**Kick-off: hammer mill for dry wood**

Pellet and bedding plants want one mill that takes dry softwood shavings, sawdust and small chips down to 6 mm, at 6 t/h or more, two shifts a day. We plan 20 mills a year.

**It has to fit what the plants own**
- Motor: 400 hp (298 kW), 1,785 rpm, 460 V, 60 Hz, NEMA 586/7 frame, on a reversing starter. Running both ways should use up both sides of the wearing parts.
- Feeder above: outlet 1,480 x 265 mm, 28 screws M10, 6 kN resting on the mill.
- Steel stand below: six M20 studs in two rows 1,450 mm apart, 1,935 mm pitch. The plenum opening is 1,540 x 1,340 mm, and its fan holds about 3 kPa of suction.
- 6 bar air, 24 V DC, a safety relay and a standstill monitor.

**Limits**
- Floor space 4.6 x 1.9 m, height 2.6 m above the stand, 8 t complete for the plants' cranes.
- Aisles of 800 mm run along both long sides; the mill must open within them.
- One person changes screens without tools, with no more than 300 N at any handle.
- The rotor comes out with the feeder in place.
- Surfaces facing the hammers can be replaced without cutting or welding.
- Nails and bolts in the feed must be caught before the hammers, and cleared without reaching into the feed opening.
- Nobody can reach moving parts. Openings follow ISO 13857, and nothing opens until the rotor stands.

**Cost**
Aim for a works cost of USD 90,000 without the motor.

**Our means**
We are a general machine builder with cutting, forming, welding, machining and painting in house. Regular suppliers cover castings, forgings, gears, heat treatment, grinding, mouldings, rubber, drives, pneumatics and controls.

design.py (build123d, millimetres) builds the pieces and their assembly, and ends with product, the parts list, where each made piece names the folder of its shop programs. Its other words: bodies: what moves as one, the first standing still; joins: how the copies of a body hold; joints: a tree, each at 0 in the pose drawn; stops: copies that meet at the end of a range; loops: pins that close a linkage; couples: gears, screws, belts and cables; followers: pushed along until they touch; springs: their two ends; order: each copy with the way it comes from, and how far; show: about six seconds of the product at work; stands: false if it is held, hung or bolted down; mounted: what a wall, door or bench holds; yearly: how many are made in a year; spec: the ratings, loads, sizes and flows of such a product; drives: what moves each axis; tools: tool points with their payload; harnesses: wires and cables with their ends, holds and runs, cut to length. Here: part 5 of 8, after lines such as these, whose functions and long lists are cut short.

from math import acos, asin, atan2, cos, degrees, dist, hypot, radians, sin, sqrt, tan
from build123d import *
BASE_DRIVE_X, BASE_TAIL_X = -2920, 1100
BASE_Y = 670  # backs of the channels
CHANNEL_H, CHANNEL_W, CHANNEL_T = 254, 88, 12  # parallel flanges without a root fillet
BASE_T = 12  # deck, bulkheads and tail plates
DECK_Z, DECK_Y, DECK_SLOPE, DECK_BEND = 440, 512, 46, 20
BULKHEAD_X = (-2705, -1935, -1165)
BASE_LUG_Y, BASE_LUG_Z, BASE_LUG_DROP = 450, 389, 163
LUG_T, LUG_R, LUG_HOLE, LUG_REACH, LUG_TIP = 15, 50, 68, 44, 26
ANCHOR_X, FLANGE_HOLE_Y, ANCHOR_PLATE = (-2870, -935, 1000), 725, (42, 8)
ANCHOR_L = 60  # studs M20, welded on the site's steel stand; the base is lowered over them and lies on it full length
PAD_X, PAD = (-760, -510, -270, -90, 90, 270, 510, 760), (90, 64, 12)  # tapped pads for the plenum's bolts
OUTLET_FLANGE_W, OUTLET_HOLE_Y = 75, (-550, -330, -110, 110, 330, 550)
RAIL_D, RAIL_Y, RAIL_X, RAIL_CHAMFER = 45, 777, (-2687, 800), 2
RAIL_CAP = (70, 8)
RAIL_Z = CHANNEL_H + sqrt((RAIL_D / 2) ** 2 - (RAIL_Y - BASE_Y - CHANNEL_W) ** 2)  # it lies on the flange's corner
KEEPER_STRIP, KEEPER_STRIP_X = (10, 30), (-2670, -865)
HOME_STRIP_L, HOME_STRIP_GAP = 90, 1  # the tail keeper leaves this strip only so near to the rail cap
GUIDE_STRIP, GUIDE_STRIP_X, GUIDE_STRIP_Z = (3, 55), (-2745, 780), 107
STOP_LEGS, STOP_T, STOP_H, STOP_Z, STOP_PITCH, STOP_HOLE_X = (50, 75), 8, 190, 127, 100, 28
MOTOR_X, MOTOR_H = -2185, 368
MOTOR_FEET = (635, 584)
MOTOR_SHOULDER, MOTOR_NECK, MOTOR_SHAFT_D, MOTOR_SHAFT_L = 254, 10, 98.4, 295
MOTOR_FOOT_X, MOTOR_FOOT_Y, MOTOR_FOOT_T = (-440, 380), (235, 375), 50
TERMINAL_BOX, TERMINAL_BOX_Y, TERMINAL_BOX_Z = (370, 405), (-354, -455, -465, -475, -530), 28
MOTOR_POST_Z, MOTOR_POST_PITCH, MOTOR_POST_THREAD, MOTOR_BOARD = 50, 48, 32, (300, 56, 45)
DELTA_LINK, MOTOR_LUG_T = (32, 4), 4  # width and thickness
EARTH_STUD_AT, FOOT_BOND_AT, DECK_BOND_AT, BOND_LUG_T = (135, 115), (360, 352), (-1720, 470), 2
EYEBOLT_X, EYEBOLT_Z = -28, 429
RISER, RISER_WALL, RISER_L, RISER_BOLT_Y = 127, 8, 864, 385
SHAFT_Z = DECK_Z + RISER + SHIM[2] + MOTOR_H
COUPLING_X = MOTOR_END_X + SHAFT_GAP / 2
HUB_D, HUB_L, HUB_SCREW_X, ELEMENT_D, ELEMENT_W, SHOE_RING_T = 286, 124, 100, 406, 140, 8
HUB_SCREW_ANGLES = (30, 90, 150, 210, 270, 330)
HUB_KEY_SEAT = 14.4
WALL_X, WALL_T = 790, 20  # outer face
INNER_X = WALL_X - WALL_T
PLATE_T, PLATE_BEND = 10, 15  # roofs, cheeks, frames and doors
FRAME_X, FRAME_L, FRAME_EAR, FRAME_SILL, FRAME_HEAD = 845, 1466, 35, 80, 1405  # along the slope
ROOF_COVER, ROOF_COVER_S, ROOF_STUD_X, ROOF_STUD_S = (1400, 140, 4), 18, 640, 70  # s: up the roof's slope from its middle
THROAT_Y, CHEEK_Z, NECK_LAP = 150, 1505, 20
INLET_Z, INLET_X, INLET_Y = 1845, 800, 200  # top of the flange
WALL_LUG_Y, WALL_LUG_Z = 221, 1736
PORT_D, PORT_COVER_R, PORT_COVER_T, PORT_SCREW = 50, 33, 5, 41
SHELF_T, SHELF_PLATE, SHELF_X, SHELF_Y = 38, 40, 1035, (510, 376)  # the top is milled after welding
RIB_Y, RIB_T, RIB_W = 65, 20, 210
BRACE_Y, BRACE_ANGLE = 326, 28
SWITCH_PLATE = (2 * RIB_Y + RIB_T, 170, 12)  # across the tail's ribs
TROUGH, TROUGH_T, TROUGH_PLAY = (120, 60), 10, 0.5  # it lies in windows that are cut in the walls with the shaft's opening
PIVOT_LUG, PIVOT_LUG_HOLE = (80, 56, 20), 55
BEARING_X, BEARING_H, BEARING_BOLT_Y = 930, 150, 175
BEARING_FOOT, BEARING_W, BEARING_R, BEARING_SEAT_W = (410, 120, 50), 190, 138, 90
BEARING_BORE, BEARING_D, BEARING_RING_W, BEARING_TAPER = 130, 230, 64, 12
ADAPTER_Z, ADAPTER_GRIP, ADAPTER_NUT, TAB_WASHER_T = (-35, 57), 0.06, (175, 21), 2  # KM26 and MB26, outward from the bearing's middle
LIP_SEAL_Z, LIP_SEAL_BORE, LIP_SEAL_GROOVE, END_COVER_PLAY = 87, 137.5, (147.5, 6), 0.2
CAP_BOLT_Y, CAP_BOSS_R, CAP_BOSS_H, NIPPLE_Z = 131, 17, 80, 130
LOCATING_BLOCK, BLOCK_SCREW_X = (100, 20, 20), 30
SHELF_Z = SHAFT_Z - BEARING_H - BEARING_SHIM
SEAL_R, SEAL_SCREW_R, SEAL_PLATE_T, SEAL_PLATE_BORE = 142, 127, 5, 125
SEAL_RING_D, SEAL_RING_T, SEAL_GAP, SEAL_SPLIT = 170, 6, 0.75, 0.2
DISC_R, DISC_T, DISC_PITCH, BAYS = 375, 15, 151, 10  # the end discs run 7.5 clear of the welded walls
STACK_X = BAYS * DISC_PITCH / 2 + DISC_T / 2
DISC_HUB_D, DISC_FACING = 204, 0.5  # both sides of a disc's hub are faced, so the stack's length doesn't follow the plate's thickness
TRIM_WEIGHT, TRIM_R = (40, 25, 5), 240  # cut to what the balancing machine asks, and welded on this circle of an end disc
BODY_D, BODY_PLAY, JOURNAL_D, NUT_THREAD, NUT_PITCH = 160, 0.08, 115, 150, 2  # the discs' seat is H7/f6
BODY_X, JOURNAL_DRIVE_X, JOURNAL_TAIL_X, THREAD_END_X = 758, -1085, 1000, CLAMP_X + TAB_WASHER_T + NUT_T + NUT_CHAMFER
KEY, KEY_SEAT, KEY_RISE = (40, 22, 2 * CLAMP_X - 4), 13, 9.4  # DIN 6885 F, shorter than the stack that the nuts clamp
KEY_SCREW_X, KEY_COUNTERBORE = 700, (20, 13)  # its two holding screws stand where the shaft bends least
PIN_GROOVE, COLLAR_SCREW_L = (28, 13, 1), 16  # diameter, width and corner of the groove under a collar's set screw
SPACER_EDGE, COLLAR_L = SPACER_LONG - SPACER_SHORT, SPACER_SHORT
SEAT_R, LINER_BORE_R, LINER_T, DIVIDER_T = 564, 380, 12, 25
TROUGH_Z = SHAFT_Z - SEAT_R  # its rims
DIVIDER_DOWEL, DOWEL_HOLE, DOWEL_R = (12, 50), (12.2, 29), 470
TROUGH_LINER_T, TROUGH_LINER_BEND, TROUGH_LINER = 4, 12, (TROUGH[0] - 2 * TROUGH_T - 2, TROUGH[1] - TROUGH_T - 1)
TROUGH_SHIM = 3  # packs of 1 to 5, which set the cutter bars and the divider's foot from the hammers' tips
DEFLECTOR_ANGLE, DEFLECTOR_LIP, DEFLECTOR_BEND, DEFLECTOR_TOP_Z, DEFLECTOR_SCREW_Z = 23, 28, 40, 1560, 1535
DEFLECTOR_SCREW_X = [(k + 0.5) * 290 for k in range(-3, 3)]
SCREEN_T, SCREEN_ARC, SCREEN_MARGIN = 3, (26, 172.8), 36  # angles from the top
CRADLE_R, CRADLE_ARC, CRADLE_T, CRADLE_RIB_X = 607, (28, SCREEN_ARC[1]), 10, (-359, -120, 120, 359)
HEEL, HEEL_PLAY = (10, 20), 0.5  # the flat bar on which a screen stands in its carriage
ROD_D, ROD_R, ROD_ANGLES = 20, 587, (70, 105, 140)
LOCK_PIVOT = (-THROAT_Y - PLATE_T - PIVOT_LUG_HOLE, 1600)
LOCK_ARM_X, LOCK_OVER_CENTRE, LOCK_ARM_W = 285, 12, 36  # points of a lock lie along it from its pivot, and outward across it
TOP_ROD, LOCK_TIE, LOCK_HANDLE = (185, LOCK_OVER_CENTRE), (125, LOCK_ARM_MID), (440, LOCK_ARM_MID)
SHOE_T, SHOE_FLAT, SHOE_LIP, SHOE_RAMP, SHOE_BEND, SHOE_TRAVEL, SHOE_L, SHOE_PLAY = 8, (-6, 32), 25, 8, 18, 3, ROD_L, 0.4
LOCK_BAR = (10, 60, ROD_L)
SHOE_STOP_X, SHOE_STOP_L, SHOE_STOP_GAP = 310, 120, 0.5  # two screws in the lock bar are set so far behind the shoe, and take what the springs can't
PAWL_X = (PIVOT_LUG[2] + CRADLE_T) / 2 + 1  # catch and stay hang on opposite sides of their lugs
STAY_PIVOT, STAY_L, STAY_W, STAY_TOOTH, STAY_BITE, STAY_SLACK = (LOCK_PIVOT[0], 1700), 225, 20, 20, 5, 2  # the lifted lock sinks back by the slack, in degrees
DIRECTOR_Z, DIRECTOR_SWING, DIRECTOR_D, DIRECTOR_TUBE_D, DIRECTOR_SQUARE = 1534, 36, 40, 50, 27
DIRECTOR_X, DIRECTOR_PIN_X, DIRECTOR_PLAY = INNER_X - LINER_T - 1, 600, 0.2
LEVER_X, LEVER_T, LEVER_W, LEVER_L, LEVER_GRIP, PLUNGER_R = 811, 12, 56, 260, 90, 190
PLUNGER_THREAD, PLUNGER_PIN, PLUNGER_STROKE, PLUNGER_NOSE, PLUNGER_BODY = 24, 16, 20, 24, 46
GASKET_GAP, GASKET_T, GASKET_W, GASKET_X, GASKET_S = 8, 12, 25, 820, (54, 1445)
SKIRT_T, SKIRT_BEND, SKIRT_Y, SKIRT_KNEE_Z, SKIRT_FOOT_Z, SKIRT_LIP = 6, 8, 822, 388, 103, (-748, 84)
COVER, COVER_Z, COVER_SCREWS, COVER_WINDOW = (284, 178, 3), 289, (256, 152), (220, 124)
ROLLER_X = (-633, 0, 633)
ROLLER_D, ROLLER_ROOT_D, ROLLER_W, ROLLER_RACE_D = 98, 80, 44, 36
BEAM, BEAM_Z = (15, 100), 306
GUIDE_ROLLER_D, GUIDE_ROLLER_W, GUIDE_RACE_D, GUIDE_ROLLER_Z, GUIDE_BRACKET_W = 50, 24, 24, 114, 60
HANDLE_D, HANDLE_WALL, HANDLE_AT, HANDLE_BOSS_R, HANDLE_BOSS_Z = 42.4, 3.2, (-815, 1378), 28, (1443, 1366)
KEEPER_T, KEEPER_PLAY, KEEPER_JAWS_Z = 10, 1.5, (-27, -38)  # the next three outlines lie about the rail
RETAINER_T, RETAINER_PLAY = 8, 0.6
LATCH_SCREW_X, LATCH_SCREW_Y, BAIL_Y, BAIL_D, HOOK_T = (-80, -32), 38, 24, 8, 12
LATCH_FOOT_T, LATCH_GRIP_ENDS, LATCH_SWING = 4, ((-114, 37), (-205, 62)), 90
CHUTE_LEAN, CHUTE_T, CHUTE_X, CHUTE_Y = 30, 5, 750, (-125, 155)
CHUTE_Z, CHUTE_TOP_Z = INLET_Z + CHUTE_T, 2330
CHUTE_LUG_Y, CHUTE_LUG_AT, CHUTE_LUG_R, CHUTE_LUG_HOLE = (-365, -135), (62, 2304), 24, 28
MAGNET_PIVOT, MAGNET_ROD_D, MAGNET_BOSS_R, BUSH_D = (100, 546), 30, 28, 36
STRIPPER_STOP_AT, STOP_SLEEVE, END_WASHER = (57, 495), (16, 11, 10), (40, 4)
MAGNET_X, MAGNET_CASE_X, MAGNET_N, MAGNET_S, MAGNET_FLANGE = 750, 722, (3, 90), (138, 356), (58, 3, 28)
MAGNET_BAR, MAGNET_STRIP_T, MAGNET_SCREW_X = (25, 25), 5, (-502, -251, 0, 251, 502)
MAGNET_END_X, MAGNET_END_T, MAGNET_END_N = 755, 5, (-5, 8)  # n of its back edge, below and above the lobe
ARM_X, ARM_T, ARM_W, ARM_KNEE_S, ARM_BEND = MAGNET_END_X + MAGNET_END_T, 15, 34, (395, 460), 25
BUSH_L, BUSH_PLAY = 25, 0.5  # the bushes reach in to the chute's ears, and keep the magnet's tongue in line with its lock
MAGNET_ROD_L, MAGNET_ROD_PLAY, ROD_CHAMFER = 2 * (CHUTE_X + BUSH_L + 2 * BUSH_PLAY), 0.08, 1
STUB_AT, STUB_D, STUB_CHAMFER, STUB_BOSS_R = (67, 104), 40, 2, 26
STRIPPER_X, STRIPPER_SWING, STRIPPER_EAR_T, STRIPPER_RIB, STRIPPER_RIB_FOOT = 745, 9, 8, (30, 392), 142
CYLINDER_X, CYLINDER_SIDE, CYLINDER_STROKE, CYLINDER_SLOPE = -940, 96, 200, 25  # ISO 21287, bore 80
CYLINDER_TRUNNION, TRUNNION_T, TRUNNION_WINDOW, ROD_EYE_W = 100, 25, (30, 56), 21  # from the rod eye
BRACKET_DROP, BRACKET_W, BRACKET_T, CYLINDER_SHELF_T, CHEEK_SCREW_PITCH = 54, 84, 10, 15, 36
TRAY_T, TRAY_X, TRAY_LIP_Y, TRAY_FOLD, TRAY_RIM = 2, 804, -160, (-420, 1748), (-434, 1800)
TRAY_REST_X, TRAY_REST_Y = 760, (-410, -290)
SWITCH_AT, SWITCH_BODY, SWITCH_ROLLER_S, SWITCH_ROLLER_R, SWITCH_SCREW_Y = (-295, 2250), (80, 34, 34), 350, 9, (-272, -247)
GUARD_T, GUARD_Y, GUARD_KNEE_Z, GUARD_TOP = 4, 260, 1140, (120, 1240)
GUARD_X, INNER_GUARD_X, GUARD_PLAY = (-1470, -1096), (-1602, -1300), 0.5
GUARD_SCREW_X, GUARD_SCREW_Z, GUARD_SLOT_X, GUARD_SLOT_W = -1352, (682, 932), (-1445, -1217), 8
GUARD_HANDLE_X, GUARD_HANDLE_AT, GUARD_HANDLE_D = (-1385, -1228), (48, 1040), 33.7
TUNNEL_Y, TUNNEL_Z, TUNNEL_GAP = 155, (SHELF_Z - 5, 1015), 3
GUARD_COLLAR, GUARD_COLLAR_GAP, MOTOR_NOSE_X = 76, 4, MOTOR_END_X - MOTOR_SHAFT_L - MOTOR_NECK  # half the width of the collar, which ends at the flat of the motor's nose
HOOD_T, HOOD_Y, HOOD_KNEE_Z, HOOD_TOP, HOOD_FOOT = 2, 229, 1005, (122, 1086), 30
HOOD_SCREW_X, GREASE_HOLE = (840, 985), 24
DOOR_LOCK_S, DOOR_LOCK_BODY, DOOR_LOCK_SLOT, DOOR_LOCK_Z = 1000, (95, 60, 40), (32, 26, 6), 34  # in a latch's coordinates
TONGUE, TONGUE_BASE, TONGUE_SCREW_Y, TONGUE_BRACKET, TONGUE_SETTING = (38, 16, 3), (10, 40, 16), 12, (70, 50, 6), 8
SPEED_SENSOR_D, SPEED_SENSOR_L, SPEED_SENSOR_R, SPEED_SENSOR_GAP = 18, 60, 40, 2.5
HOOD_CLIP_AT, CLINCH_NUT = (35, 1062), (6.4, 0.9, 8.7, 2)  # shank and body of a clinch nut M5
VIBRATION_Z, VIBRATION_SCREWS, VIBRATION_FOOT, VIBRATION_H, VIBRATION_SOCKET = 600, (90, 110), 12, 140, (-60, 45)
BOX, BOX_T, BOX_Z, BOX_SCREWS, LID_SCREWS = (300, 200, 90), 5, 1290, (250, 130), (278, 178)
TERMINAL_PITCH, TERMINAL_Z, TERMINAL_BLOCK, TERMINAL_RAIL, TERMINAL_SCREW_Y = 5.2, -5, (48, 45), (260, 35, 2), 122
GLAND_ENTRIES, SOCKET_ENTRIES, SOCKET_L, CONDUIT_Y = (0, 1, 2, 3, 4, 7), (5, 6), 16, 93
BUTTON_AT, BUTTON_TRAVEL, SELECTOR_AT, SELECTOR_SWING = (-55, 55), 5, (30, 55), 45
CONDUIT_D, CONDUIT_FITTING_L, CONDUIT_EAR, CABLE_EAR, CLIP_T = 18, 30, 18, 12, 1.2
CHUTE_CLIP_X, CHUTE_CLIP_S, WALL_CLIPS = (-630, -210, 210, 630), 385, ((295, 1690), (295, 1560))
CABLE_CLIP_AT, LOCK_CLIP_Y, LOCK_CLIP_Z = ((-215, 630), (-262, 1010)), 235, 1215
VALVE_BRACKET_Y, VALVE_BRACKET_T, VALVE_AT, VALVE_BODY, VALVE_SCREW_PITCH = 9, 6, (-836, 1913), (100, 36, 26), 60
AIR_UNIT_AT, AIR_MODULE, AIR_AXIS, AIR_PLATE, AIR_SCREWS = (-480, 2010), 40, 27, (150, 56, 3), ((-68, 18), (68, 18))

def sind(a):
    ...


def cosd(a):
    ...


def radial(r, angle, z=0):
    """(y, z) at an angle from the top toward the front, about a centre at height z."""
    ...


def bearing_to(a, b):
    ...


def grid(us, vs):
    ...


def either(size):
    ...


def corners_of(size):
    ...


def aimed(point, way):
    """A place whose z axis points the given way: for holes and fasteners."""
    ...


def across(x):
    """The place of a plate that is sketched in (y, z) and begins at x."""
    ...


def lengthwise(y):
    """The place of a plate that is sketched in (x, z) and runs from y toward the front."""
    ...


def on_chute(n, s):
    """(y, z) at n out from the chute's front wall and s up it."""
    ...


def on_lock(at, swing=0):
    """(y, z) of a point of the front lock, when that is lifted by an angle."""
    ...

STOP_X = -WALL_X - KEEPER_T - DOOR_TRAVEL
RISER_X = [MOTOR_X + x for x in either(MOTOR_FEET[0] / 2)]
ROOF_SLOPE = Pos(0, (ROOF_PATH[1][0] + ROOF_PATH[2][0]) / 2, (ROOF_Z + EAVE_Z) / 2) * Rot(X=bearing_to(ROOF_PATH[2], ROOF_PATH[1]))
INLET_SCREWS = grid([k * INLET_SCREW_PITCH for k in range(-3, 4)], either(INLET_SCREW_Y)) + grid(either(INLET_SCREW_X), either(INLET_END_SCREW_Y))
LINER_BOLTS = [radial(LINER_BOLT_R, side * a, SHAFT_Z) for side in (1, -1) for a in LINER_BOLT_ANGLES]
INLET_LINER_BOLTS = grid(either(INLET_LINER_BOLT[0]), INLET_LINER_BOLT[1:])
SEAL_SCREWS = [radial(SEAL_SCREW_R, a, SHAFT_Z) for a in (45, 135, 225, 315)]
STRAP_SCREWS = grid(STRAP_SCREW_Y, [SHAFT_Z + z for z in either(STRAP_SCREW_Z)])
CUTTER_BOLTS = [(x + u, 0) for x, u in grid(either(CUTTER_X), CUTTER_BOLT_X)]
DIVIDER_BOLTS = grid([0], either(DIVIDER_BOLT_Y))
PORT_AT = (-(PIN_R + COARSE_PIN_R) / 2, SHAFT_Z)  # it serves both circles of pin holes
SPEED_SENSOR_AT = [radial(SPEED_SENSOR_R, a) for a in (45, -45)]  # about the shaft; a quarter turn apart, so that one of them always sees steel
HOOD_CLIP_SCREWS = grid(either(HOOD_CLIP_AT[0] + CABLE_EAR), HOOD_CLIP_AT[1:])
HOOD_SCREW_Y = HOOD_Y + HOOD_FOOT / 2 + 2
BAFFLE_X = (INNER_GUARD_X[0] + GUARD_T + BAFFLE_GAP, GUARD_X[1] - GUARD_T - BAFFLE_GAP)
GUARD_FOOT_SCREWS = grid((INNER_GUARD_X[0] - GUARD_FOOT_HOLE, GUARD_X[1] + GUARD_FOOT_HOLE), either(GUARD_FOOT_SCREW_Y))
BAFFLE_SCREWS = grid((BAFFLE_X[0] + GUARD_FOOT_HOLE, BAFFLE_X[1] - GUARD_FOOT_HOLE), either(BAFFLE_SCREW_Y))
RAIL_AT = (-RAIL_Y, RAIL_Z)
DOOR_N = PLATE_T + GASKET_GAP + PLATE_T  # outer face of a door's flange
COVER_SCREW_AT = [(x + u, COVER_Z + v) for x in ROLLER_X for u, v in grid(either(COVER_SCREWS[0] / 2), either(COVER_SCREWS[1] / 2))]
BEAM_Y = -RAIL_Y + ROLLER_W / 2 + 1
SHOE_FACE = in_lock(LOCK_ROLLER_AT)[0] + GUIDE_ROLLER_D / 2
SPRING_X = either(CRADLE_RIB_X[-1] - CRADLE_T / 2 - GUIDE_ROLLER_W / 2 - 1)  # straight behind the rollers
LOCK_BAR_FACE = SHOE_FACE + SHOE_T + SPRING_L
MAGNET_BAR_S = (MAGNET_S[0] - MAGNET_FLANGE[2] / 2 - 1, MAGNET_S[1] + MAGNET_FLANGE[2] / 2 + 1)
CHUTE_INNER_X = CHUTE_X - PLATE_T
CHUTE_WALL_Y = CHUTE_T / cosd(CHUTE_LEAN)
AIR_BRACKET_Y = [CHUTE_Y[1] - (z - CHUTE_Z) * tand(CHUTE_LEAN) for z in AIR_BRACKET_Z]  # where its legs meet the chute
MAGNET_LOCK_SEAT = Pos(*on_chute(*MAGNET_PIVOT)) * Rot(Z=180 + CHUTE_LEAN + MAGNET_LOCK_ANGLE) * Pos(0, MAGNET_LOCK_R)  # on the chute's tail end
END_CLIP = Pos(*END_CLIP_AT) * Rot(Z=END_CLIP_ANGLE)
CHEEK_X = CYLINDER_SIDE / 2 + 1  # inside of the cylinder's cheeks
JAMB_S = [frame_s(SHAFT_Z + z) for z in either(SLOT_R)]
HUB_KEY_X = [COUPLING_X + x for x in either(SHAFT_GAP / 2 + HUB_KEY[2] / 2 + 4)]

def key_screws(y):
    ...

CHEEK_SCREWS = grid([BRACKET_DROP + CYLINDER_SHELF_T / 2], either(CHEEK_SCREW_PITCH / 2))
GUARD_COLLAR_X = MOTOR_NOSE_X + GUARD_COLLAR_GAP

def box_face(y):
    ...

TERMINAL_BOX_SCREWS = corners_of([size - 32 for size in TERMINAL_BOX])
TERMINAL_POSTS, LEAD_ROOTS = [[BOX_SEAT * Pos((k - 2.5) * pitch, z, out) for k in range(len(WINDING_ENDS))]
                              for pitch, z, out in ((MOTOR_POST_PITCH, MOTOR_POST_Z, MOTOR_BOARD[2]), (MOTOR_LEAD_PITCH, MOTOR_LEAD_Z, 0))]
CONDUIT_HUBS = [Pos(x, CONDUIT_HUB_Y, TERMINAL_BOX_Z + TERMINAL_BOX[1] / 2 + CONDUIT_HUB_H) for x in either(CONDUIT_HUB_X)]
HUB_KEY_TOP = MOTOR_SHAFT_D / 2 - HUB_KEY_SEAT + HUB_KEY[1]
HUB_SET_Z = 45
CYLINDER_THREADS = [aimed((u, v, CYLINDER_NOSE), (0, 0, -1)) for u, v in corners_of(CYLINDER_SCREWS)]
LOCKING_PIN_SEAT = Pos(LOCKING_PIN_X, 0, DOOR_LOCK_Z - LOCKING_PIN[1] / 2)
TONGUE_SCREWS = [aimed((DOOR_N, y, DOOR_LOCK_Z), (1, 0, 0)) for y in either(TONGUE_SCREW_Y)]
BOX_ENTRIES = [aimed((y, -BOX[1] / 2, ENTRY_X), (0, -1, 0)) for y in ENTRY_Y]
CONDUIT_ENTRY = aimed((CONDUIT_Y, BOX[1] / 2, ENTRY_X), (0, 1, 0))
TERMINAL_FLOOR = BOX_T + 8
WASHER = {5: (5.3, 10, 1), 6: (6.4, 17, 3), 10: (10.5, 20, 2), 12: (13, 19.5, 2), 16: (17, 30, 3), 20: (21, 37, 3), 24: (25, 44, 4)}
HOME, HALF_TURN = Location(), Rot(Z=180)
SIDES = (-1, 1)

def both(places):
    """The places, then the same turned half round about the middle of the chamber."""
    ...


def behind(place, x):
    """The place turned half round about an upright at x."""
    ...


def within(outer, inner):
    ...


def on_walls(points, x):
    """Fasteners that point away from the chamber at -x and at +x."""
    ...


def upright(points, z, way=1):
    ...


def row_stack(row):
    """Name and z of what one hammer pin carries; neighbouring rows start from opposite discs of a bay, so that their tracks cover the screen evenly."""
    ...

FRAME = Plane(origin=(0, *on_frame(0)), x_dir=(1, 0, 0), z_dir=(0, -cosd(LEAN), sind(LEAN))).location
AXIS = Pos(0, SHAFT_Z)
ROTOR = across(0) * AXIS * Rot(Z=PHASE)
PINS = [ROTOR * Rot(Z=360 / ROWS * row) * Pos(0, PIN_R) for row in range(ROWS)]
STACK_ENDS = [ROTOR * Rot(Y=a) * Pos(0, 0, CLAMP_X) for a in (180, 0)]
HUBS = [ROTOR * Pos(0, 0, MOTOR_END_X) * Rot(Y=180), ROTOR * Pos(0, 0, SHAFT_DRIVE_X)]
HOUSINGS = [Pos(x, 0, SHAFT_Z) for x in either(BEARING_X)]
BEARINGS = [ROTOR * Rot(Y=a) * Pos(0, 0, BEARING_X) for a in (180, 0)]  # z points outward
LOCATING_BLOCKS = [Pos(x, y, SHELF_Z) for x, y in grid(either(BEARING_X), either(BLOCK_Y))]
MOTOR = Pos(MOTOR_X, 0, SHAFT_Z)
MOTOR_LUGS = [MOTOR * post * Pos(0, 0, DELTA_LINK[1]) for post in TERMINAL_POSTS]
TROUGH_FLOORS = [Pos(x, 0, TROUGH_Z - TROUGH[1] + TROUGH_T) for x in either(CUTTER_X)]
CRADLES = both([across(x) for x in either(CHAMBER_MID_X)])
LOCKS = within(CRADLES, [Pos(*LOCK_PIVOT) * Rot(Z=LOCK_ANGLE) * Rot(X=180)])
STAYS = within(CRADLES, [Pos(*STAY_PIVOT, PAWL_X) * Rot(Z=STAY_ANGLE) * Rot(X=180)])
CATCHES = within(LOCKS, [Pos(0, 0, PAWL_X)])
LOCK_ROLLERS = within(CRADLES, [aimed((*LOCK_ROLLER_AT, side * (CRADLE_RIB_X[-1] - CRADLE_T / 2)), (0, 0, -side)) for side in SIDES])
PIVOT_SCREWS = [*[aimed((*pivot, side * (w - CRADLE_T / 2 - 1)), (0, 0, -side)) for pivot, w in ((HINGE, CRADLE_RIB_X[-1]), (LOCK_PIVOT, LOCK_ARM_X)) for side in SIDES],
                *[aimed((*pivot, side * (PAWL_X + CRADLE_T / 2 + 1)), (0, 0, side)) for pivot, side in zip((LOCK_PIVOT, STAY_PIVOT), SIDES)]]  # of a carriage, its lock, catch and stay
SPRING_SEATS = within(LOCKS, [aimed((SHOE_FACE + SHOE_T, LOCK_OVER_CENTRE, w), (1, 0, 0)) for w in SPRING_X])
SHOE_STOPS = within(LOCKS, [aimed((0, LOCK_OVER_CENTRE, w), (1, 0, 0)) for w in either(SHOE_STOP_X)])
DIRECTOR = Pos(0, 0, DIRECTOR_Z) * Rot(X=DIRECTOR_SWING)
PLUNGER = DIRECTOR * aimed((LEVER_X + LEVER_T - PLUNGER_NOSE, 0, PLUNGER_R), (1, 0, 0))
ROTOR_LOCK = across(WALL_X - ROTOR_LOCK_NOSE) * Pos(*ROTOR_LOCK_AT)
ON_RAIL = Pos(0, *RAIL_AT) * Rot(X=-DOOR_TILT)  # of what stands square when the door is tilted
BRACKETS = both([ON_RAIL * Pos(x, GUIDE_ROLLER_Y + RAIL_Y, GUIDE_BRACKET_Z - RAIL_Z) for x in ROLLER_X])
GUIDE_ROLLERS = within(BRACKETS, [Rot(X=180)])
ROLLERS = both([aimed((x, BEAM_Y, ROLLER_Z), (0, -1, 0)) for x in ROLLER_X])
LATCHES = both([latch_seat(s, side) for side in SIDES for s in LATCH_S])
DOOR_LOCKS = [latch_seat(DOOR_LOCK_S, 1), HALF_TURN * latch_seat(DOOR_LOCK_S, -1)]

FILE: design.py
GUARD_LOCKS = [*DOOR_LOCKS, across(CHUTE_X) * MAGNET_LOCK_SEAT]  # the magnet is the third door
TONGUE_SEATS = within(GUARD_LOCKS, [Pos(DOOR_N, 0, DOOR_LOCK_Z) * Rot(Y=90)])
CHUTE_NORMAL = (0, -cosd(CHUTE_LEAN), -sind(CHUTE_LEAN))
CHUTE_SIDE = Plane(origin=(0, *on_chute(0, 0)), x_dir=CHUTE_NORMAL, z_dir=(-1, 0, 0)).location  # n, s, toward the motor
CHUTE_FACE = Plane(origin=(0, *on_chute(0, 0)), x_dir=(1, 0, 0), z_dir=CHUTE_NORMAL).location  # x, s, n
CHUTE_BACK = Pos(0, CHUTE_Y[1] - CHUTE_Y[0] - CHUTE_WALL_Y, 0) * CHUTE_FACE
CYLINDER = Plane(origin=(CYLINDER_X, *on_chute(*STUB_AT)), x_dir=(1, 0, 0), z_dir=(0, cosd(CYLINDER_SLOPE), sind(CYLINDER_SLOPE))).location
TRUNNION = CYLINDER * Pos(0, 0, CYLINDER_TRUNNION)
STOPS = [Pos(STOP_X, side * (BASE_Y + CHANNEL_T), STOP_Z) * Rot(X=180 * (side > 0)) for side in SIDES]
UNDER_RAILS = [Pos(y, RAIL_Z - (RAIL_D + KEEPER_STRIP[1]) / 2) for y in either(RAIL_Y)]
RAIL_ENDS = [across(RAIL_X[1]) * Pos(y, RAIL_Z) for y in either(RAIL_Y)]
ANCHORS = [(x, y) for y in either(FLANGE_HOLE_Y) for x in ANCHOR_X]
RISER_BOLTS, MOTOR_BOLTS = grid(RISER_X, either(RISER_BOLT_Y)), grid(RISER_X, either(MOTOR_FEET[1] / 2))
BEARING_BOLTS = grid(either(BEARING_X), either(BEARING_BOLT_Y))
MOTOR_FOOT_Z, BEARING_FOOT_Z = SHAFT_Z - MOTOR_H + MOTOR_FOOT_T, SHAFT_Z - BEARING_H + BEARING_FOOT[2]
BONDS = [MOTOR * Pos(*FOOT_BOND_AT, MOTOR_FOOT_T - MOTOR_H), Pos(*DECK_BOND_AT, DECK_Z)]
UNDER_SHELF = (WALL_X + RIB_W / 2, SHELF_Z - SHELF_T)
RIBS = [Pos(UNDER_SHELF[0], y, UNDER_SHELF[1]) for y in either(RIB_Y)]
BRACES = [Pos(UNDER_SHELF[0], side * BRACE_Y, UNDER_SHELF[1]) * Rot(Z=180 * (side > 0)) for side in SIDES]
SEAL_X = WALL_X + 2 * SEAL_PLATE_T + SEAL_RING_T
SEAL_MIDDLES = within(on_walls([(0, SHAFT_Z)], WALL_X + SEAL_PLATE_T), both([Rot(Z=90)]))  # their joints cross those of the plates
ROOF_STUDS = both([ROOF_SLOPE * Pos(x, ROOF_STUD_S) for x in either(ROOF_STUD_X)])
MAGNET_ROD_ENDS = on_walls([on_chute(*MAGNET_PIVOT)], MAGNET_ROD_L / 2)
STRIPPER_STOPS = on_walls([on_chute(*STRIPPER_STOP_AT)], CHUTE_INNER_X - STOP_SLEEVE[2])
DIRECTOR_END = DIRECTOR * aimed((LEVER_X + LEVER_T, 0, 0), (1, 0, 0))
GUARD_SCREWS = [aimed((GUARD_SCREW_X, side * GUARD_Y, z), (0, side, 0)) for side in SIDES for z in GUARD_SCREW_Z]
VIBRATION = across(WALL_X + RIB_W + SWITCH_PLATE[2]) * Pos(0, VIBRATION_Z)
JUNCTION = across(WALL_X) * Pos(0, BOX_Z)
STRIP = JUNCTION * Pos(0, TERMINAL_Z, TERMINAL_FLOOR)
BUTTON = JUNCTION * Pos(*BUTTON_AT, BOX[2] + BOX_T)
SELECTOR = JUNCTION * Pos(*SELECTOR_AT, BOX[2] + BOX_T)
CLIPS = [*[CHUTE_BACK * Pos(x, CHUTE_CLIP_S, -CHUTE_T) * Rot(Y=180) for x in CHUTE_CLIP_X], *[across(WALL_X) * Pos(y, z) * Rot(Z=-90) for y, z in WALL_CLIPS]]
CABLE_CLIPS = within([across(WALL_X)], [*[Pos(y, z) * Rot(Z=-90) for y, z in CABLE_CLIP_AT], *[Pos(y, LOCK_CLIP_Z) for y in either(LOCK_CLIP_Y)]])
CABLE_CLIPS += [across(SHELF_X) * Pos(side * HOOD_CLIP_AT[0], HOOD_CLIP_AT[1]) * Rot(Z=-90 * side) for side in SIDES] + [across(CHUTE_X) * END_CLIP]
SPEED_SENSORS = [across(JOURNAL_TAIL_X + SPEED_SENSOR_GAP) * AXIS * Pos(*at) for at in SPEED_SENSOR_AT]
AIR_UNIT = Plane(origin=(AIR_UNIT_AT[0], AIR_BRACKET_Y[0] + CHUTE_T, AIR_UNIT_AT[1]), x_dir=(-1, 0, 0), z_dir=(0, 1, 0)).location
VALVE = lengthwise(VALVE_BRACKET_Y + VALVE_BRACKET_T + VALVE_BODY[2]) * Pos(*VALVE_AT)

PLACES = {
    # Base
    "Front channel": [Pos(0, -BASE_Y, 0)],
    "Rear channel": [Pos(0, BASE_Y, 0)],
    "Bulkhead": [across(BASE_DRIVE_X), *[across(x - BASE_T / 2) for x in BULKHEAD_X]],
    "Motor deck": [HOME],
    "Deck gusset": [*[across(x - BASE_T / 2) for x in BULKHEAD_X], *[behind(across(x - BASE_T / 2), x) for x in BULKHEAD_X]],
    "Lifting lug": [*[lengthwise(y + LUG_T / 2) * Pos(BASE_DRIVE_X - LUG_REACH, BASE_LUG_Z) for y in either(BASE_LUG_Y)],
                    *both([lengthwise(y + LUG_T / 2) * Pos(-WALL_X - LUG_REACH, WALL_LUG_Z) for y in either(WALL_LUG_Y)])],
    "Tail plate": [HOME],
    "Outlet flange": [Pos(-WALL_X - OUTLET_FLANGE_W / 2, 0, 0)],
    "Flange pad": [Pos(x, y, CHANNEL_T) for y in either(FLANGE_HOLE_Y) for x in PAD_X],
    "Door rail": [across(RAIL_X[0]) * Pos(y, RAIL_Z) for y in either(RAIL_Y)],
    "Keeper strip": within([across(KEEPER_STRIP_X[0])], UNDER_RAILS),
    "Home strip": within([across(RAIL_X[1] - KEEPER_T - HOME_STRIP_GAP)], UNDER_RAILS),
    "Guide strip": [across(GUIDE_STRIP_X[0]) * Pos(y, GUIDE_STRIP_Z) for y in either(BASE_Y + CHANNEL_T + GUIDE_STRIP[0] / 2)],
    "Door stop": STOPS,
    "Stop washer": within(STOPS, [aimed((-STOP_HOLE_X, -STOP_T, z), (0, -1, 0)) for z in either(STOP_PITCH / 2)]),
    "Stop screw": within(STOPS, [aimed((-STOP_HOLE_X, -STOP_T - WASHER[10][2], z), (0, -1, 0)) for z in either(STOP_PITCH / 2)]),
    "Rail cap": RAIL_ENDS,
    "Rail cap screw": within(RAIL_ENDS, [Pos(0, 0, RAIL_CAP[1])]),
    "Anchor stud": upright(ANCHORS, ANCHOR_L),
    "Anchor plate": upright(ANCHORS, CHANNEL_T),
    "Anchor washer": upright(ANCHORS, CHANNEL_T + ANCHOR_PLATE[1]),
    "Anchor nut": upright(ANCHORS, CHANNEL_T + ANCHOR_PLATE[1] + WASHER[20][2]),
    # Housing
    "Drive wall": [across(-WALL_X)],
    "Tail wall": [across(INNER_X)],
    "Slot filler": [across(-WALL_X), across(INNER_X)],
    "Filler strap": [across(-WALL_X - PLATE_T), across(WALL_X)],
    "Filler jamb": [HALF_TURN * FRAME * Pos(-x, sum(JAMB_S) / 2) for x in either((FRAME_X + INNER_X) / 2)],
    "Strap screw": on_walls(STRAP_SCREWS, WALL_X + PLATE_T),
    "Front frame": [FRAME],
    "Rear frame sill": [HALF_TURN * FRAME],
    "Rear frame head": [HALF_TURN * FRAME],
    "Roof": both([HOME]),
    "Roof cover": both([ROOF_SLOPE]),
    "Roof stud": within(ROOF_STUDS, [Pos(0, 0, 30 - PLATE_T)]),
    "Wing nut": within(ROOF_STUDS, [Pos(0, 0, ROOF_COVER[2])]),
    "Throat cheek": both([lengthwise(-THROAT_Y)]),
    "Neck end": both([across(-INNER_X)]),
    "Inlet flange": [Pos(0, 0, INLET_Z - PLATE_T)],
    "Bearing shelf": [HALF_TURN * Pos(0, 0, SHELF_Z), Pos(0, 0, SHELF_Z)],
    "Drive rib": within([HALF_TURN], RIBS),
    "Tail rib": RIBS,
    "Drive brace": within([HALF_TURN], BRACES),
    "Tail brace": BRACES,
    "Tail deck": [Pos(0, 0, CHANNEL_H)],
    "Tail bulkhead": [across(WALL_X + RIB_W - BASE_T)],
    "Switch plate": [VIBRATION * Pos(0, 0, -SWITCH_PLATE[2])],
    "Trough": [Pos(0, 0, TROUGH_Z)],
    "Trough end": [Pos(x, 0, TROUGH_Z) for x in either(WALL_X - WALL_T / 2)],
    "Divider seat": [Pos(0, 0, TROUGH_Z - TROUGH_SHIM)],
    "Hinge lug": within(CRADLES, [Pos(0, 0, w) for w in either(CRADLE_RIB_X[-1] + CRADLE_T / 2 + 1 + PIVOT_LUG[2] / 2)]),
    "Pivot lug": within(CRADLES, [*[Pos(*LOCK_PIVOT, w) for w in (*either(LOCK_ARM_X + PAWL_X), 0)], Pos(*STAY_PIVOT)]),
    "Latch mount": [*LATCHES, *DOOR_LOCKS],
    "Port cover": [across(-WALL_X - PORT_COVER_T) * Pos(*PORT_AT), across(WALL_X) * Pos(*PORT_AT), across(-WALL_X - PORT_COVER_T) * Pos(0, DIRECTOR_Z)],
    "Port screw": [*on_walls([(PORT_AT[0], SHAFT_Z + PORT_SCREW)], WALL_X + PORT_COVER_T), aimed((-WALL_X - PORT_COVER_T, 0, DIRECTOR_Z + PORT_SCREW), (-1, 0, 0))],
    "Port plug": on_walls([PORT_AT], WALL_X),
    "Seal plate": within([*on_walls([(0, SHAFT_Z)], WALL_X), *on_walls([(0, SHAFT_Z)], SEAL_X - SEAL_PLATE_T)], [HOME, HALF_TURN]),
    "Seal ring": SEAL_MIDDLES,
    "Seal spacer": SEAL_MIDDLES,
    "Seal screw": on_walls(SEAL_SCREWS, SEAL_X),
    # Rotor and bearings
    "Rotor shaft": [ROTOR],
    "Rotor key": [ROTOR * Pos(0, BODY_D / 2 - KEY_SEAT)],
    "Key screw": within([ROTOR], key_screws(BODY_D / 2 - KEY_SEAT + KEY[1] - KEY_COUNTERBORE[1])),
    "Rotor disc": [ROTOR * Pos(0, 0, k * DISC_PITCH - STACK_X) for k in range(BAYS + 1)],
    "Disc ring": [ROTOR * Pos(0, 0, k * DISC_PITCH - STACK_X + DISC_T - DISC_FACING) for k in range(BAYS)],
    "Trim weight": within(STACK_ENDS, [Pos(0, TRIM_R, DISC_FACING - DISC_T)]),
    "Rotor lock washer": STACK_ENDS,
    "Rotor nut": within(STACK_ENDS, [Pos(0, 0, TAB_WASHER_T)]),
    "Hammer pin": PINS,
    **{name: [pin * Pos(0, 0, z) for row, pin in enumerate(PINS) for n, z in row_stack(row) if n == name] for name in ("Hammer", "Long spacer", "Short spacer", "Edge spacer", "Pin collar")},
    "Bearing shim": [Pos(x, 0, SHELF_Z) for x in either(BEARING_X)],
    "Bearing base": HOUSINGS,
    "Bearing cap": HOUSINGS,
    "Cap bolt": within(HOUSINGS, [Pos(0, y, CAP_BOSS_H) for y in either(CAP_BOLT_Y)]),
    "Grease nipple": within(HOUSINGS, [Pos(0, 0, NIPPLE_Z)]),
    "Bearing outer ring": BEARINGS,
    "Bearing ring": BEARINGS,
    "Adapter sleeve": BEARINGS,
    "Tab washer": within(BEARINGS, [Pos(0, 0, BEARING_RING_W / 2)]),
    "Adapter nut": within(BEARINGS, [Pos(0, 0, BEARING_RING_W / 2 + TAB_WASHER_T)]),
    "Locating ring": [BEARINGS[0] * Rot(Y=a) * Pos(0, 0, BEARING_RING_W / 2) for a in (0, 180)],
    "Lip seal": within(BEARINGS, [Pos(0, 0, z) for z in either(LIP_SEAL_Z)])[:-1],
    "Bearing end cover": [across(BEARING_X + LIP_SEAL_Z) * AXIS],
    "Locating block": LOCATING_BLOCKS,
    "Block screw": within(LOCATING_BLOCKS, [Pos(x, 0, LOCATING_BLOCK[2]) for x in either(BLOCK_SCREW_X)]),
    "Bearing washer": upright(BEARING_BOLTS, BEARING_FOOT_Z),
    "Bearing bolt": upright(BEARING_BOLTS, BEARING_FOOT_Z + WASHER[24][2]),
    "Bearing nut": upright(BEARING_BOLTS, SHELF_Z - SHELF_T, -1),
    # Motor and coupling
    "Motor riser": [Pos(x, 0, DECK_Z) for x in RISER_X],
    "Riser washer": upright(RISER_BOLTS, DECK_Z + RISER_WALL),
    "Riser bolt": upright(RISER_BOLTS, DECK_Z + RISER_WALL + WASHER[24][2]),
    "Riser pad": upright(RISER_BOLTS, DECK_Z - BASE_T, -1),
    "Motor shim": [Pos(x, y, DECK_Z + RISER) * Rot(Z=180 * (y > 0)) for x, y in MOTOR_BOLTS],
    "Motor frame": [MOTOR],
    "Motor cowl": [MOTOR],
    "Motor terminal box": [MOTOR],
    "Motor hub plug": within([MOTOR], CONDUIT_HUBS),
    "Motor delta link": [MOTOR * post * Pos(MOTOR_POST_PITCH / 2, 0) for post in TERMINAL_POSTS[::2]],
    "Terminal bolt": within(MOTOR_LUGS, [Pos(0, 0, MOTOR_LUG_T)]),
    "Motor box lid": [MOTOR],
    "Motor lid screw": [MOTOR * box_face(TERMINAL_BOX_Y[3]).location * Pos(u, v) for u, v in TERMINAL_BOX_SCREWS],
    "Motor eyebolt": [MOTOR * Pos(EYEBOLT_X, 0, EYEBOLT_Z)],
    "Motor shaft": [ROTOR],
    "Motor washer": upright(MOTOR_BOLTS, MOTOR_FOOT_Z),
    "Motor bolt": upright(MOTOR_BOLTS, MOTOR_FOOT_Z + WASHER[24][2]),
    "Motor nut": upright(MOTOR_BOLTS, DECK_Z + RISER - RISER_WALL, -1),
    "Earth screw": within(BONDS, [Pos(0, 0, BOND_LUG_T)]),
    "Hub key": [ROTOR * Pos(0, MOTOR_SHAFT_D / 2 - HUB_KEY_SEAT, x) for x in HUB_KEY_X],
    "Coupling hub": HUBS,
    "Hub set screw": within(HUBS, [aimed((0, HUB_KEY_TOP + 20, HUB_SET_Z), (0, 1, 0))]),
    "Coupling element": [ROTOR * Pos(0, 0, COUPLING_X) * Rot(Z=a) for a in (0, 180)],
    "Element screw": [ROTOR * aimed((*radial(HUB_D / 2 + SHOE_RING_T, a), COUPLING_X + x), (*radial(1, a), 0)) for a, x in grid(HUB_SCREW_ANGLES, either(HUB_SCREW_X))],
    # Chamber
    "Liner": [across(-INNER_X) * AXIS, HALF_TURN * across(-INNER_X) * AXIS * Rot(Z=180), across(-INNER_X) * AXIS * Rot(Z=180), HALF_TURN * across(-INNER_X) * AXIS],
    "Inlet liner": both([across(-INNER_X) * AXIS]),
    "Liner bolt": [aimed((side * (INNER_X - LINER_T), y, z), (-side, 0, 0)) for side in SIDES for y, z in LINER_BOLTS + INLET_LINER_BOLTS],
    "Liner nut": on_walls(LINER_BOLTS + INLET_LINER_BOLTS, WALL_X),
    "Divider": both([across(0) * AXIS]),
    "Divider shim": [Pos(0, 0, TROUGH_Z)],
    "Divider dowel": [aimed((0, -DIVIDER_DOWEL[1] / 2, SHAFT_Z + z), (0, 1, 0)) for z in either(DOWEL_R)],
    "Divider washer": upright(DIVIDER_BOLTS, TROUGH_Z - TROUGH[1], -1),
    "Divider bolt": upright(DIVIDER_BOLTS, TROUGH_Z - TROUGH[1] - WASHER[12][2], -1),
    "Deflector": both([Pos(0, 0, SHAFT_Z)]),
    "Deflector screw": both([aimed((x, -THROAT_Y - 2 * PLATE_T, DEFLECTOR_SCREW_Z), (0, -1, 0)) for x in DEFLECTOR_SCREW_X]),
    "Divider screw": both([aimed((0, *radial(SEAT_R + PLATE_T, DEFLECTOR_ANGLE, SHAFT_Z)), (0, *radial(1, DEFLECTOR_ANGLE)))]),
    "Trough liner": TROUGH_FLOORS,
    "Cutter shim": within(TROUGH_FLOORS, [Pos(0, 0, TROUGH_LINER_T)]),
    "Cutter bar": within(TROUGH_FLOORS, [Pos(0, 0, TROUGH_LINER_T + TROUGH_SHIM)]),
    "Cutter washer": upright(CUTTER_BOLTS, TROUGH_Z - TROUGH[1], -1),
    "Cutter bolt": upright(CUTTER_BOLTS, TROUGH_Z - TROUGH[1] - WASHER[12][2], -1),
    "Screen": within(CRADLES, [AXIS]),
    "Carriage rib": within(CRADLES, [Pos(0, SHAFT_Z, w) for w in CRADLE_RIB_X]),
    "Carriage rod": within(CRADLES, [Pos(*on_lock(TOP_ROD)), *[Pos(*radial(ROD_R, a, SHAFT_Z)) for a in ROD_ANGLES]]),
    "Carriage heel": within(CRADLES, [AXIS * Rot(Z=SCREEN_ARC[1]) * Pos(-HEEL[0] / 2, SEAT_R + HEEL_PLAY + HEEL[1] / 2)]),
    "Lock roller": LOCK_ROLLERS,
    "Lock roller race": LOCK_ROLLERS,
    "Lock roller bolt": within(LOCK_ROLLERS, [aimed((0, 0, -CRADLE_T), (0, 0, -1))]),
    "Lock roller nut": within(LOCK_ROLLERS, [Pos(0, 0, GUIDE_ROLLER_W + 2)]),
    "Carriage catch": CATCHES,
    "Lock stay": STAYS,
    "Lock arm": within(LOCKS, [Pos(0, 0, w) for w in either(LOCK_ARM_X)]),
    "Lock handle": within(LOCKS, [Pos(*LOCK_HANDLE)]),
    "Lock tie": within(LOCKS, [Pos(*LOCK_TIE)]),
    "Lock bar": within(LOCKS, [Pos(LOCK_BAR_FACE, LOCK_OVER_CENTRE) * Rot(Y=90)]),
    "Lock shoe": within(LOCKS, [Pos(SHOE_FACE, 0)]),
    "Jam nut": SPRING_SEATS,
    "Lock spring": SPRING_SEATS,
    "Spring bolt": within(LOCKS, [aimed((LOCK_BAR_FACE + LOCK_BAR[0] + SHOE_TRAVEL, LOCK_OVER_CENTRE, w), (1, 0, 0)) for w in SPRING_X]),
    "Shoe stop screw": within(SHOE_STOPS, [Pos(0, 0, SHOE_FACE + SHOE_T + SHOE_STOP_GAP + SHOE_STOP_L)]),
    "Shoe stop nut": within(SHOE_STOPS, [Pos(0, 0, LOCK_BAR_FACE + LOCK_BAR[0])]),
    "Pivot screw": within(CRADLES, PIVOT_SCREWS),
    "Director shaft": [DIRECTOR],
    "Director tube": [DIRECTOR],
    "Director vane": [DIRECTOR * Pos(0, 0, DIRECTOR_TUBE_D / 2)],
    "Director pin": [DIRECTOR * aimed((x, -DIRECTOR_TUBE_D / 2, 0), (0, 1, 0)) for x in either(DIRECTOR_PIN_X)],
    "Director lever": [DIRECTOR * Pos(LEVER_X, 0, 0)],
    "End washer": [*MAGNET_ROD_ENDS, DIRECTOR_END],
    "End screw": within([*MAGNET_ROD_ENDS, DIRECTOR_END], [Pos(0, 0, END_WASHER[1])]),
    "Plunger body": [PLUNGER],
    "Plunger pin": [PLUNGER],
    "Rotor lock": [ROTOR_LOCK],
    "Rotor lock pin": [ROTOR_LOCK * Pos(0, 0, PLUNGER_STROKE)],
    # Doors
    "Door flange": both([FRAME * Pos(0, 0, PLATE_T + GASKET_GAP)]),
    "Long gasket": both([FRAME * Pos(0, s, PLATE_T + GASKET_GAP) for s in (GASKET_S[0] + GASKET_W / 2, GASKET_S[1] - GASKET_W / 2)]),
    "Short gasket": both([FRAME * Pos(x, sum(GASKET_S) / 2, PLATE_T + GASKET_GAP) for x in either(GASKET_X - GASKET_W / 2)]),
    "Door pan": both([HOME]),
    "Door side": both([across(-WALL_X), across(WALL_X - PLATE_T)]),
    "Door skirt": both([HOME]),

    "Skirt end": both([across(-WALL_X), across(WALL_X - PLATE_T)]),
    "Door keeper": both([ON_RAIL * across(x) for x in (-WALL_X - KEEPER_T, WALL_X)]),
    "Rail retainer": both([across(x) * Pos(*RAIL_AT) for x in (PLATE_T - WALL_X, WALL_X - PLATE_T - RETAINER_T)]),
    "Roller beam": both([lengthwise(BEAM_Y + BEAM[0])]),
    "Door roller": ROLLERS,
    "Door roller race": ROLLERS,
    "Roller bolt": within(ROLLERS, [Pos(0, 0, ROLLER_W + 2)]),
    "Guide bracket": BRACKETS,
    "Guide roller": GUIDE_ROLLERS,
    "Guide roller race": GUIDE_ROLLERS,
    "Guide bolt": within(GUIDE_ROLLERS, [Pos(0, 0, GUIDE_ROLLER_W + 2)]),
    "Roller cover": both([lengthwise(-SKIRT_Y) * Pos(x, COVER_Z) for x in ROLLER_X]),
    "Cover screw": both([aimed((x, -SKIRT_Y - COVER[2], z), (0, -1, 0)) for x, z in COVER_SCREW_AT]),
    "Door handle": both([across(PLATE_T - WALL_X) * Pos(*HANDLE_AT)]),
    "Handle boss": both([across(-WALL_X), across(WALL_X - PLATE_T)]),
    "Door lug": both([across(0)]),
    "Latch hook": LATCHES,
    "Latch base": LATCHES,
    "Latch lever": LATCHES,
    "Latch grip": LATCHES,
    "Latch bail": LATCHES,
    "Latch screw": within([*LATCHES, *GUARD_LOCKS], [Pos(u, v, LATCH_FOOT_T) for u, v in grid(LATCH_SCREW_X, either(LATCH_SCREW_Y))]),
    "Door lock": GUARD_LOCKS,
    "Locking pin": within(GUARD_LOCKS, [LOCKING_PIN_SEAT]),
    "Tongue bracket": TONGUE_SEATS[:2],
    "Lock tongue": GUARD_LOCKS,
    "Tongue washer": within(within(GUARD_LOCKS, TONGUE_SCREWS), [Pos(0, 0, TONGUE_BRACKET[2])]),
    "Tongue screw": within(within(GUARD_LOCKS, TONGUE_SCREWS), [Pos(0, 0, TONGUE_BRACKET[2] + WASHER[5][2])]),
    # Magnet section
    "Chute foot": [Pos(0, 0, INLET_Z)],
    "Chute screw": [Pos(x, y, CHUTE_Z) for x, y in INLET_SCREWS],
    "Feeder flange": [Pos(0, 0, CHUTE_TOP_Z)],
    "Chute drive end": [across(-CHUTE_X)],
    "Chute tail end": [across(CHUTE_INNER_X)],
    "Chute front": [CHUTE_FACE],
    "Chute rear": [CHUTE_BACK],
    "Chute lug": [Pos(0, y, 0) * turn * lengthwise(PLATE_T / 2) * Pos(-CHUTE_X - CHUTE_LUG_AT[0], CHUTE_LUG_AT[1]) for turn in (HOME, HALF_TURN) for y in CHUTE_LUG_Y],
    "Magnet end": [CHUTE_SIDE * Pos(0, 0, w) for w in (MAGNET_END_X, -ARM_X)],
    "Magnet arm": [CHUTE_SIDE * Pos(0, 0, w) for w in (ARM_X, -ARM_X - ARM_T)],
    "Arm bush": on_walls([on_chute(*MAGNET_PIVOT)], CHUTE_X + BUSH_PLAY),
    "Arm stub": on_walls([on_chute(*STUB_AT)], ARM_X + ARM_T),
    "Magnet beam": [CHUTE_FACE * Pos(0, MAGNET_BAR_S[0], MAGNET_FLANGE[0])],
    "Magnet bar": [CHUTE_FACE * Pos(0, MAGNET_BAR_S[1], MAGNET_FLANGE[0])],
    "Magnet bracket": TONGUE_SEATS[2:],
    "Plate magnet": [CHUTE_FACE],
    "Magnet strip": [CHUTE_FACE * Pos(0, s, sum(MAGNET_FLANGE[:2])) for s in MAGNET_BAR_S],
    "Magnet screw": [CHUTE_FACE * Pos(x, s, sum(MAGNET_FLANGE[:2]) + MAGNET_STRIP_T) for x, s in grid(MAGNET_SCREW_X, MAGNET_BAR_S)],
    "Magnet rod": [CHUTE_SIDE * Pos(*MAGNET_PIVOT)],
    "Stop sleeve": STRIPPER_STOPS,
    "Sleeve screw": within(STRIPPER_STOPS, [Rot(X=180)]),
    "Sleeve nut": on_walls([on_chute(*STRIPPER_STOP_AT)], CHUTE_X),
    "Stripper plate": [CHUTE_FACE],
    "Stripper ear": [CHUTE_SIDE * Pos(0, 0, w - STRIPPER_EAR_T / 2) for w in either(CHUTE_INNER_X - 1 - STRIPPER_EAR_T / 2)],
    "Cylinder shelf": [TRUNNION * Pos(0, BRACKET_DROP) * Rot(X=-90)],
    "Cylinder cheek": [TRUNNION * across(CHEEK_X)],
    "Outer cheek": [TRUNNION * across(-CHEEK_X - BRACKET_T)],
    "Cheek screw": [TRUNNION * aimed((-CHEEK_X - BRACKET_T, *at), (-1, 0, 0)) for at in CHEEK_SCREWS],
    "Shelf gusset": [TRUNNION * Pos(0, BRACKET_DROP + CYLINDER_SHELF_T, -BRACKET_T / 2)],
    "Cylinder body": [CYLINDER],
    "Cylinder rod": [CYLINDER],
    "Pilot check valve": [CYLINDER],
    "Trunnion block": [TRUNNION],
    "Cylinder screw": within([CYLINDER], within(CYLINDER_THREADS, [Pos(0, 0, TRUNNION_T)])),
    "Trunnion screw": [TRUNNION * aimed((side * (CHEEK_X + BRACKET_T + 1), 0, 0), (side, 0, 0)) for side in SIDES],
    "Rod eye screw": [CYLINDER * aimed((-ROD_EYE_W / 2 - 2, 0, 0), (-1, 0, 0))],
    "Limit switch": [across(-CHUTE_X) * Pos(*SWITCH_AT)],
    "Switch lever": [across(-CHUTE_X) * Pos(*SWITCH_AT)],
    "Switch screw": [aimed((-CHUTE_X - SWITCH_BODY[2], y, SWITCH_AT[1]), (-1, 0, 0)) for y in SWITCH_SCREW_Y],
    "Tray rest": [across(-TRAY_REST_X - PLATE_T), across(TRAY_REST_X)],
    "Iron tray": [HOME],
    "Tray end": [across(-TRAY_X), across(TRAY_X - TRAY_T)],
    "Tray handle": [Pos(0, (TRAY_RIM[0] + TRAY_FOLD[0]) / 2, (TRAY_RIM[1] + TRAY_FOLD[1]) / 2) * Rot(X=bearing_to(TRAY_FOLD, TRAY_RIM) - 90)],
    # Guards
    "Coupling guard": [HOME],
    "Inner guard": [HOME],
    "Guard mill end": [Pos(GUARD_X[1], 0, 0)],
    "Guard motor end": [Pos(INNER_GUARD_X[0], 0, 0) * HALF_TURN],
    "Guard collar": [across(GUARD_COLLAR_X) * AXIS],
    "Collar floor": [Pos(0, 0, SHAFT_Z - GUARD_COLLAR)],
    "Guard tunnel": [across(GUARD_X[1])],
    "Tunnel floor": [Pos(-SHELF_X, 0, TUNNEL_Z[0] - TUNNEL_GAP)],
    "Guard handle boss": [*[across(x - GUARD_T / 2) for x in GUARD_HANDLE_X], *[behind(across(x - GUARD_T / 2), x) for x in GUARD_HANDLE_X]],
    "Guard handle": [across(GUARD_HANDLE_X[0] + GUARD_T / 2) * Pos(y, GUARD_HANDLE_AT[1]) for y in either(GUARD_Y + GUARD_HANDLE_AT[0])],
    "Guard washer": GUARD_SCREWS,
    "Guard screw": within(GUARD_SCREWS, [Pos(0, 0, WASHER[6][2])]),
    "Guard foot screw": upright(GUARD_FOOT_SCREWS, DECK_Z + GUARD_T),
    "Guard baffle": [Pos(BAFFLE_X[0], 0, 0), Pos(BAFFLE_X[1], 0, 0) * HALF_TURN],
    "Baffle screw": upright(BAFFLE_SCREWS, DECK_Z + GUARD_T),
    "Bearing hood": [HALF_TURN, HOME],
    "Hood drive end": [across(-SHELF_X)],
    "Hood tail end": [across(SHELF_X - HOOD_T)],
    "Hood screw": upright(grid([side * x for side in SIDES for x in HOOD_SCREW_X], either(HOOD_SCREW_Y)), SHELF_Z + HOOD_T),
    # Controls
    "Vibration switch": [VIBRATION],
    "Vibration switch screw": [VIBRATION * Pos(u, v, VIBRATION_FOOT) for u, v in corners_of(VIBRATION_SCREWS)],
    "Speed sensor": SPEED_SENSORS,
    "Clinch nut": [aimed((SHELF_X - HOOD_T, y, z), (-1, 0, 0)) for y, z in HOOD_CLIP_SCREWS],
    "Junction box": [JUNCTION],
    "Box screw": [JUNCTION * Pos(u, v, BOX_T) for u, v in corners_of(BOX_SCREWS)],
    "Terminal strip": [STRIP],
    "Strip screw": [STRIP * Pos(y, 0, TERMINAL_RAIL[2]) for y in either(TERMINAL_SCREW_Y)],
    "Cable gland": [JUNCTION * BOX_ENTRIES[i] for i in GLAND_ENTRIES],
    "Site socket": [JUNCTION * BOX_ENTRIES[i] for i in SOCKET_ENTRIES],
    "Conduit fitting": [JUNCTION * CONDUIT_ENTRY],
    "Box lid": [JUNCTION * Pos(0, 0, BOX[2])],
    "Lid screw": [JUNCTION * Pos(u, v, BOX[2] + BOX_T) for u, v in corners_of(LID_SCREWS)],
    "Stop button": [BUTTON],
    "Stop mushroom": [BUTTON],
    "Magnet selector": [SELECTOR],
    "Selector knob": [SELECTOR],
    "Conduit clip": CLIPS,
    "Cable clip": CABLE_CLIPS,
    "Clip screw": [*within(CLIPS, [Pos(0, CONDUIT_EAR, 2 * CLIP_T)]), *within(CABLE_CLIPS, [Pos(0, CABLE_EAR, 2 * CLIP_T)])],
    "Valve bracket": [lengthwise(VALVE_BRACKET_Y + VALVE_BRACKET_T)],
    "Solenoid valve": [VALVE],
    "Valve screw": [VALVE * Pos(u, 0, 0) * Rot(X=180) for u in either(VALVE_SCREW_PITCH / 2)],
    "Air bracket": [HOME],
    "Air service unit": [AIR_UNIT],
    "Air unit screw": [AIR_UNIT * Pos(u, v, AIR_PLATE[2]) for u, v in AIR_SCREWS],
}
PLACES["Collar set screw"] = within(PLACES["Pin collar"], [aimed((0, PIN_GROOVE[0] / 2 + COLLAR_SCREW_L, COLLAR_L / 2), (0, 1, 0))])


def placed(piece, name):
    return [place * piece for place in PLACES[name]]
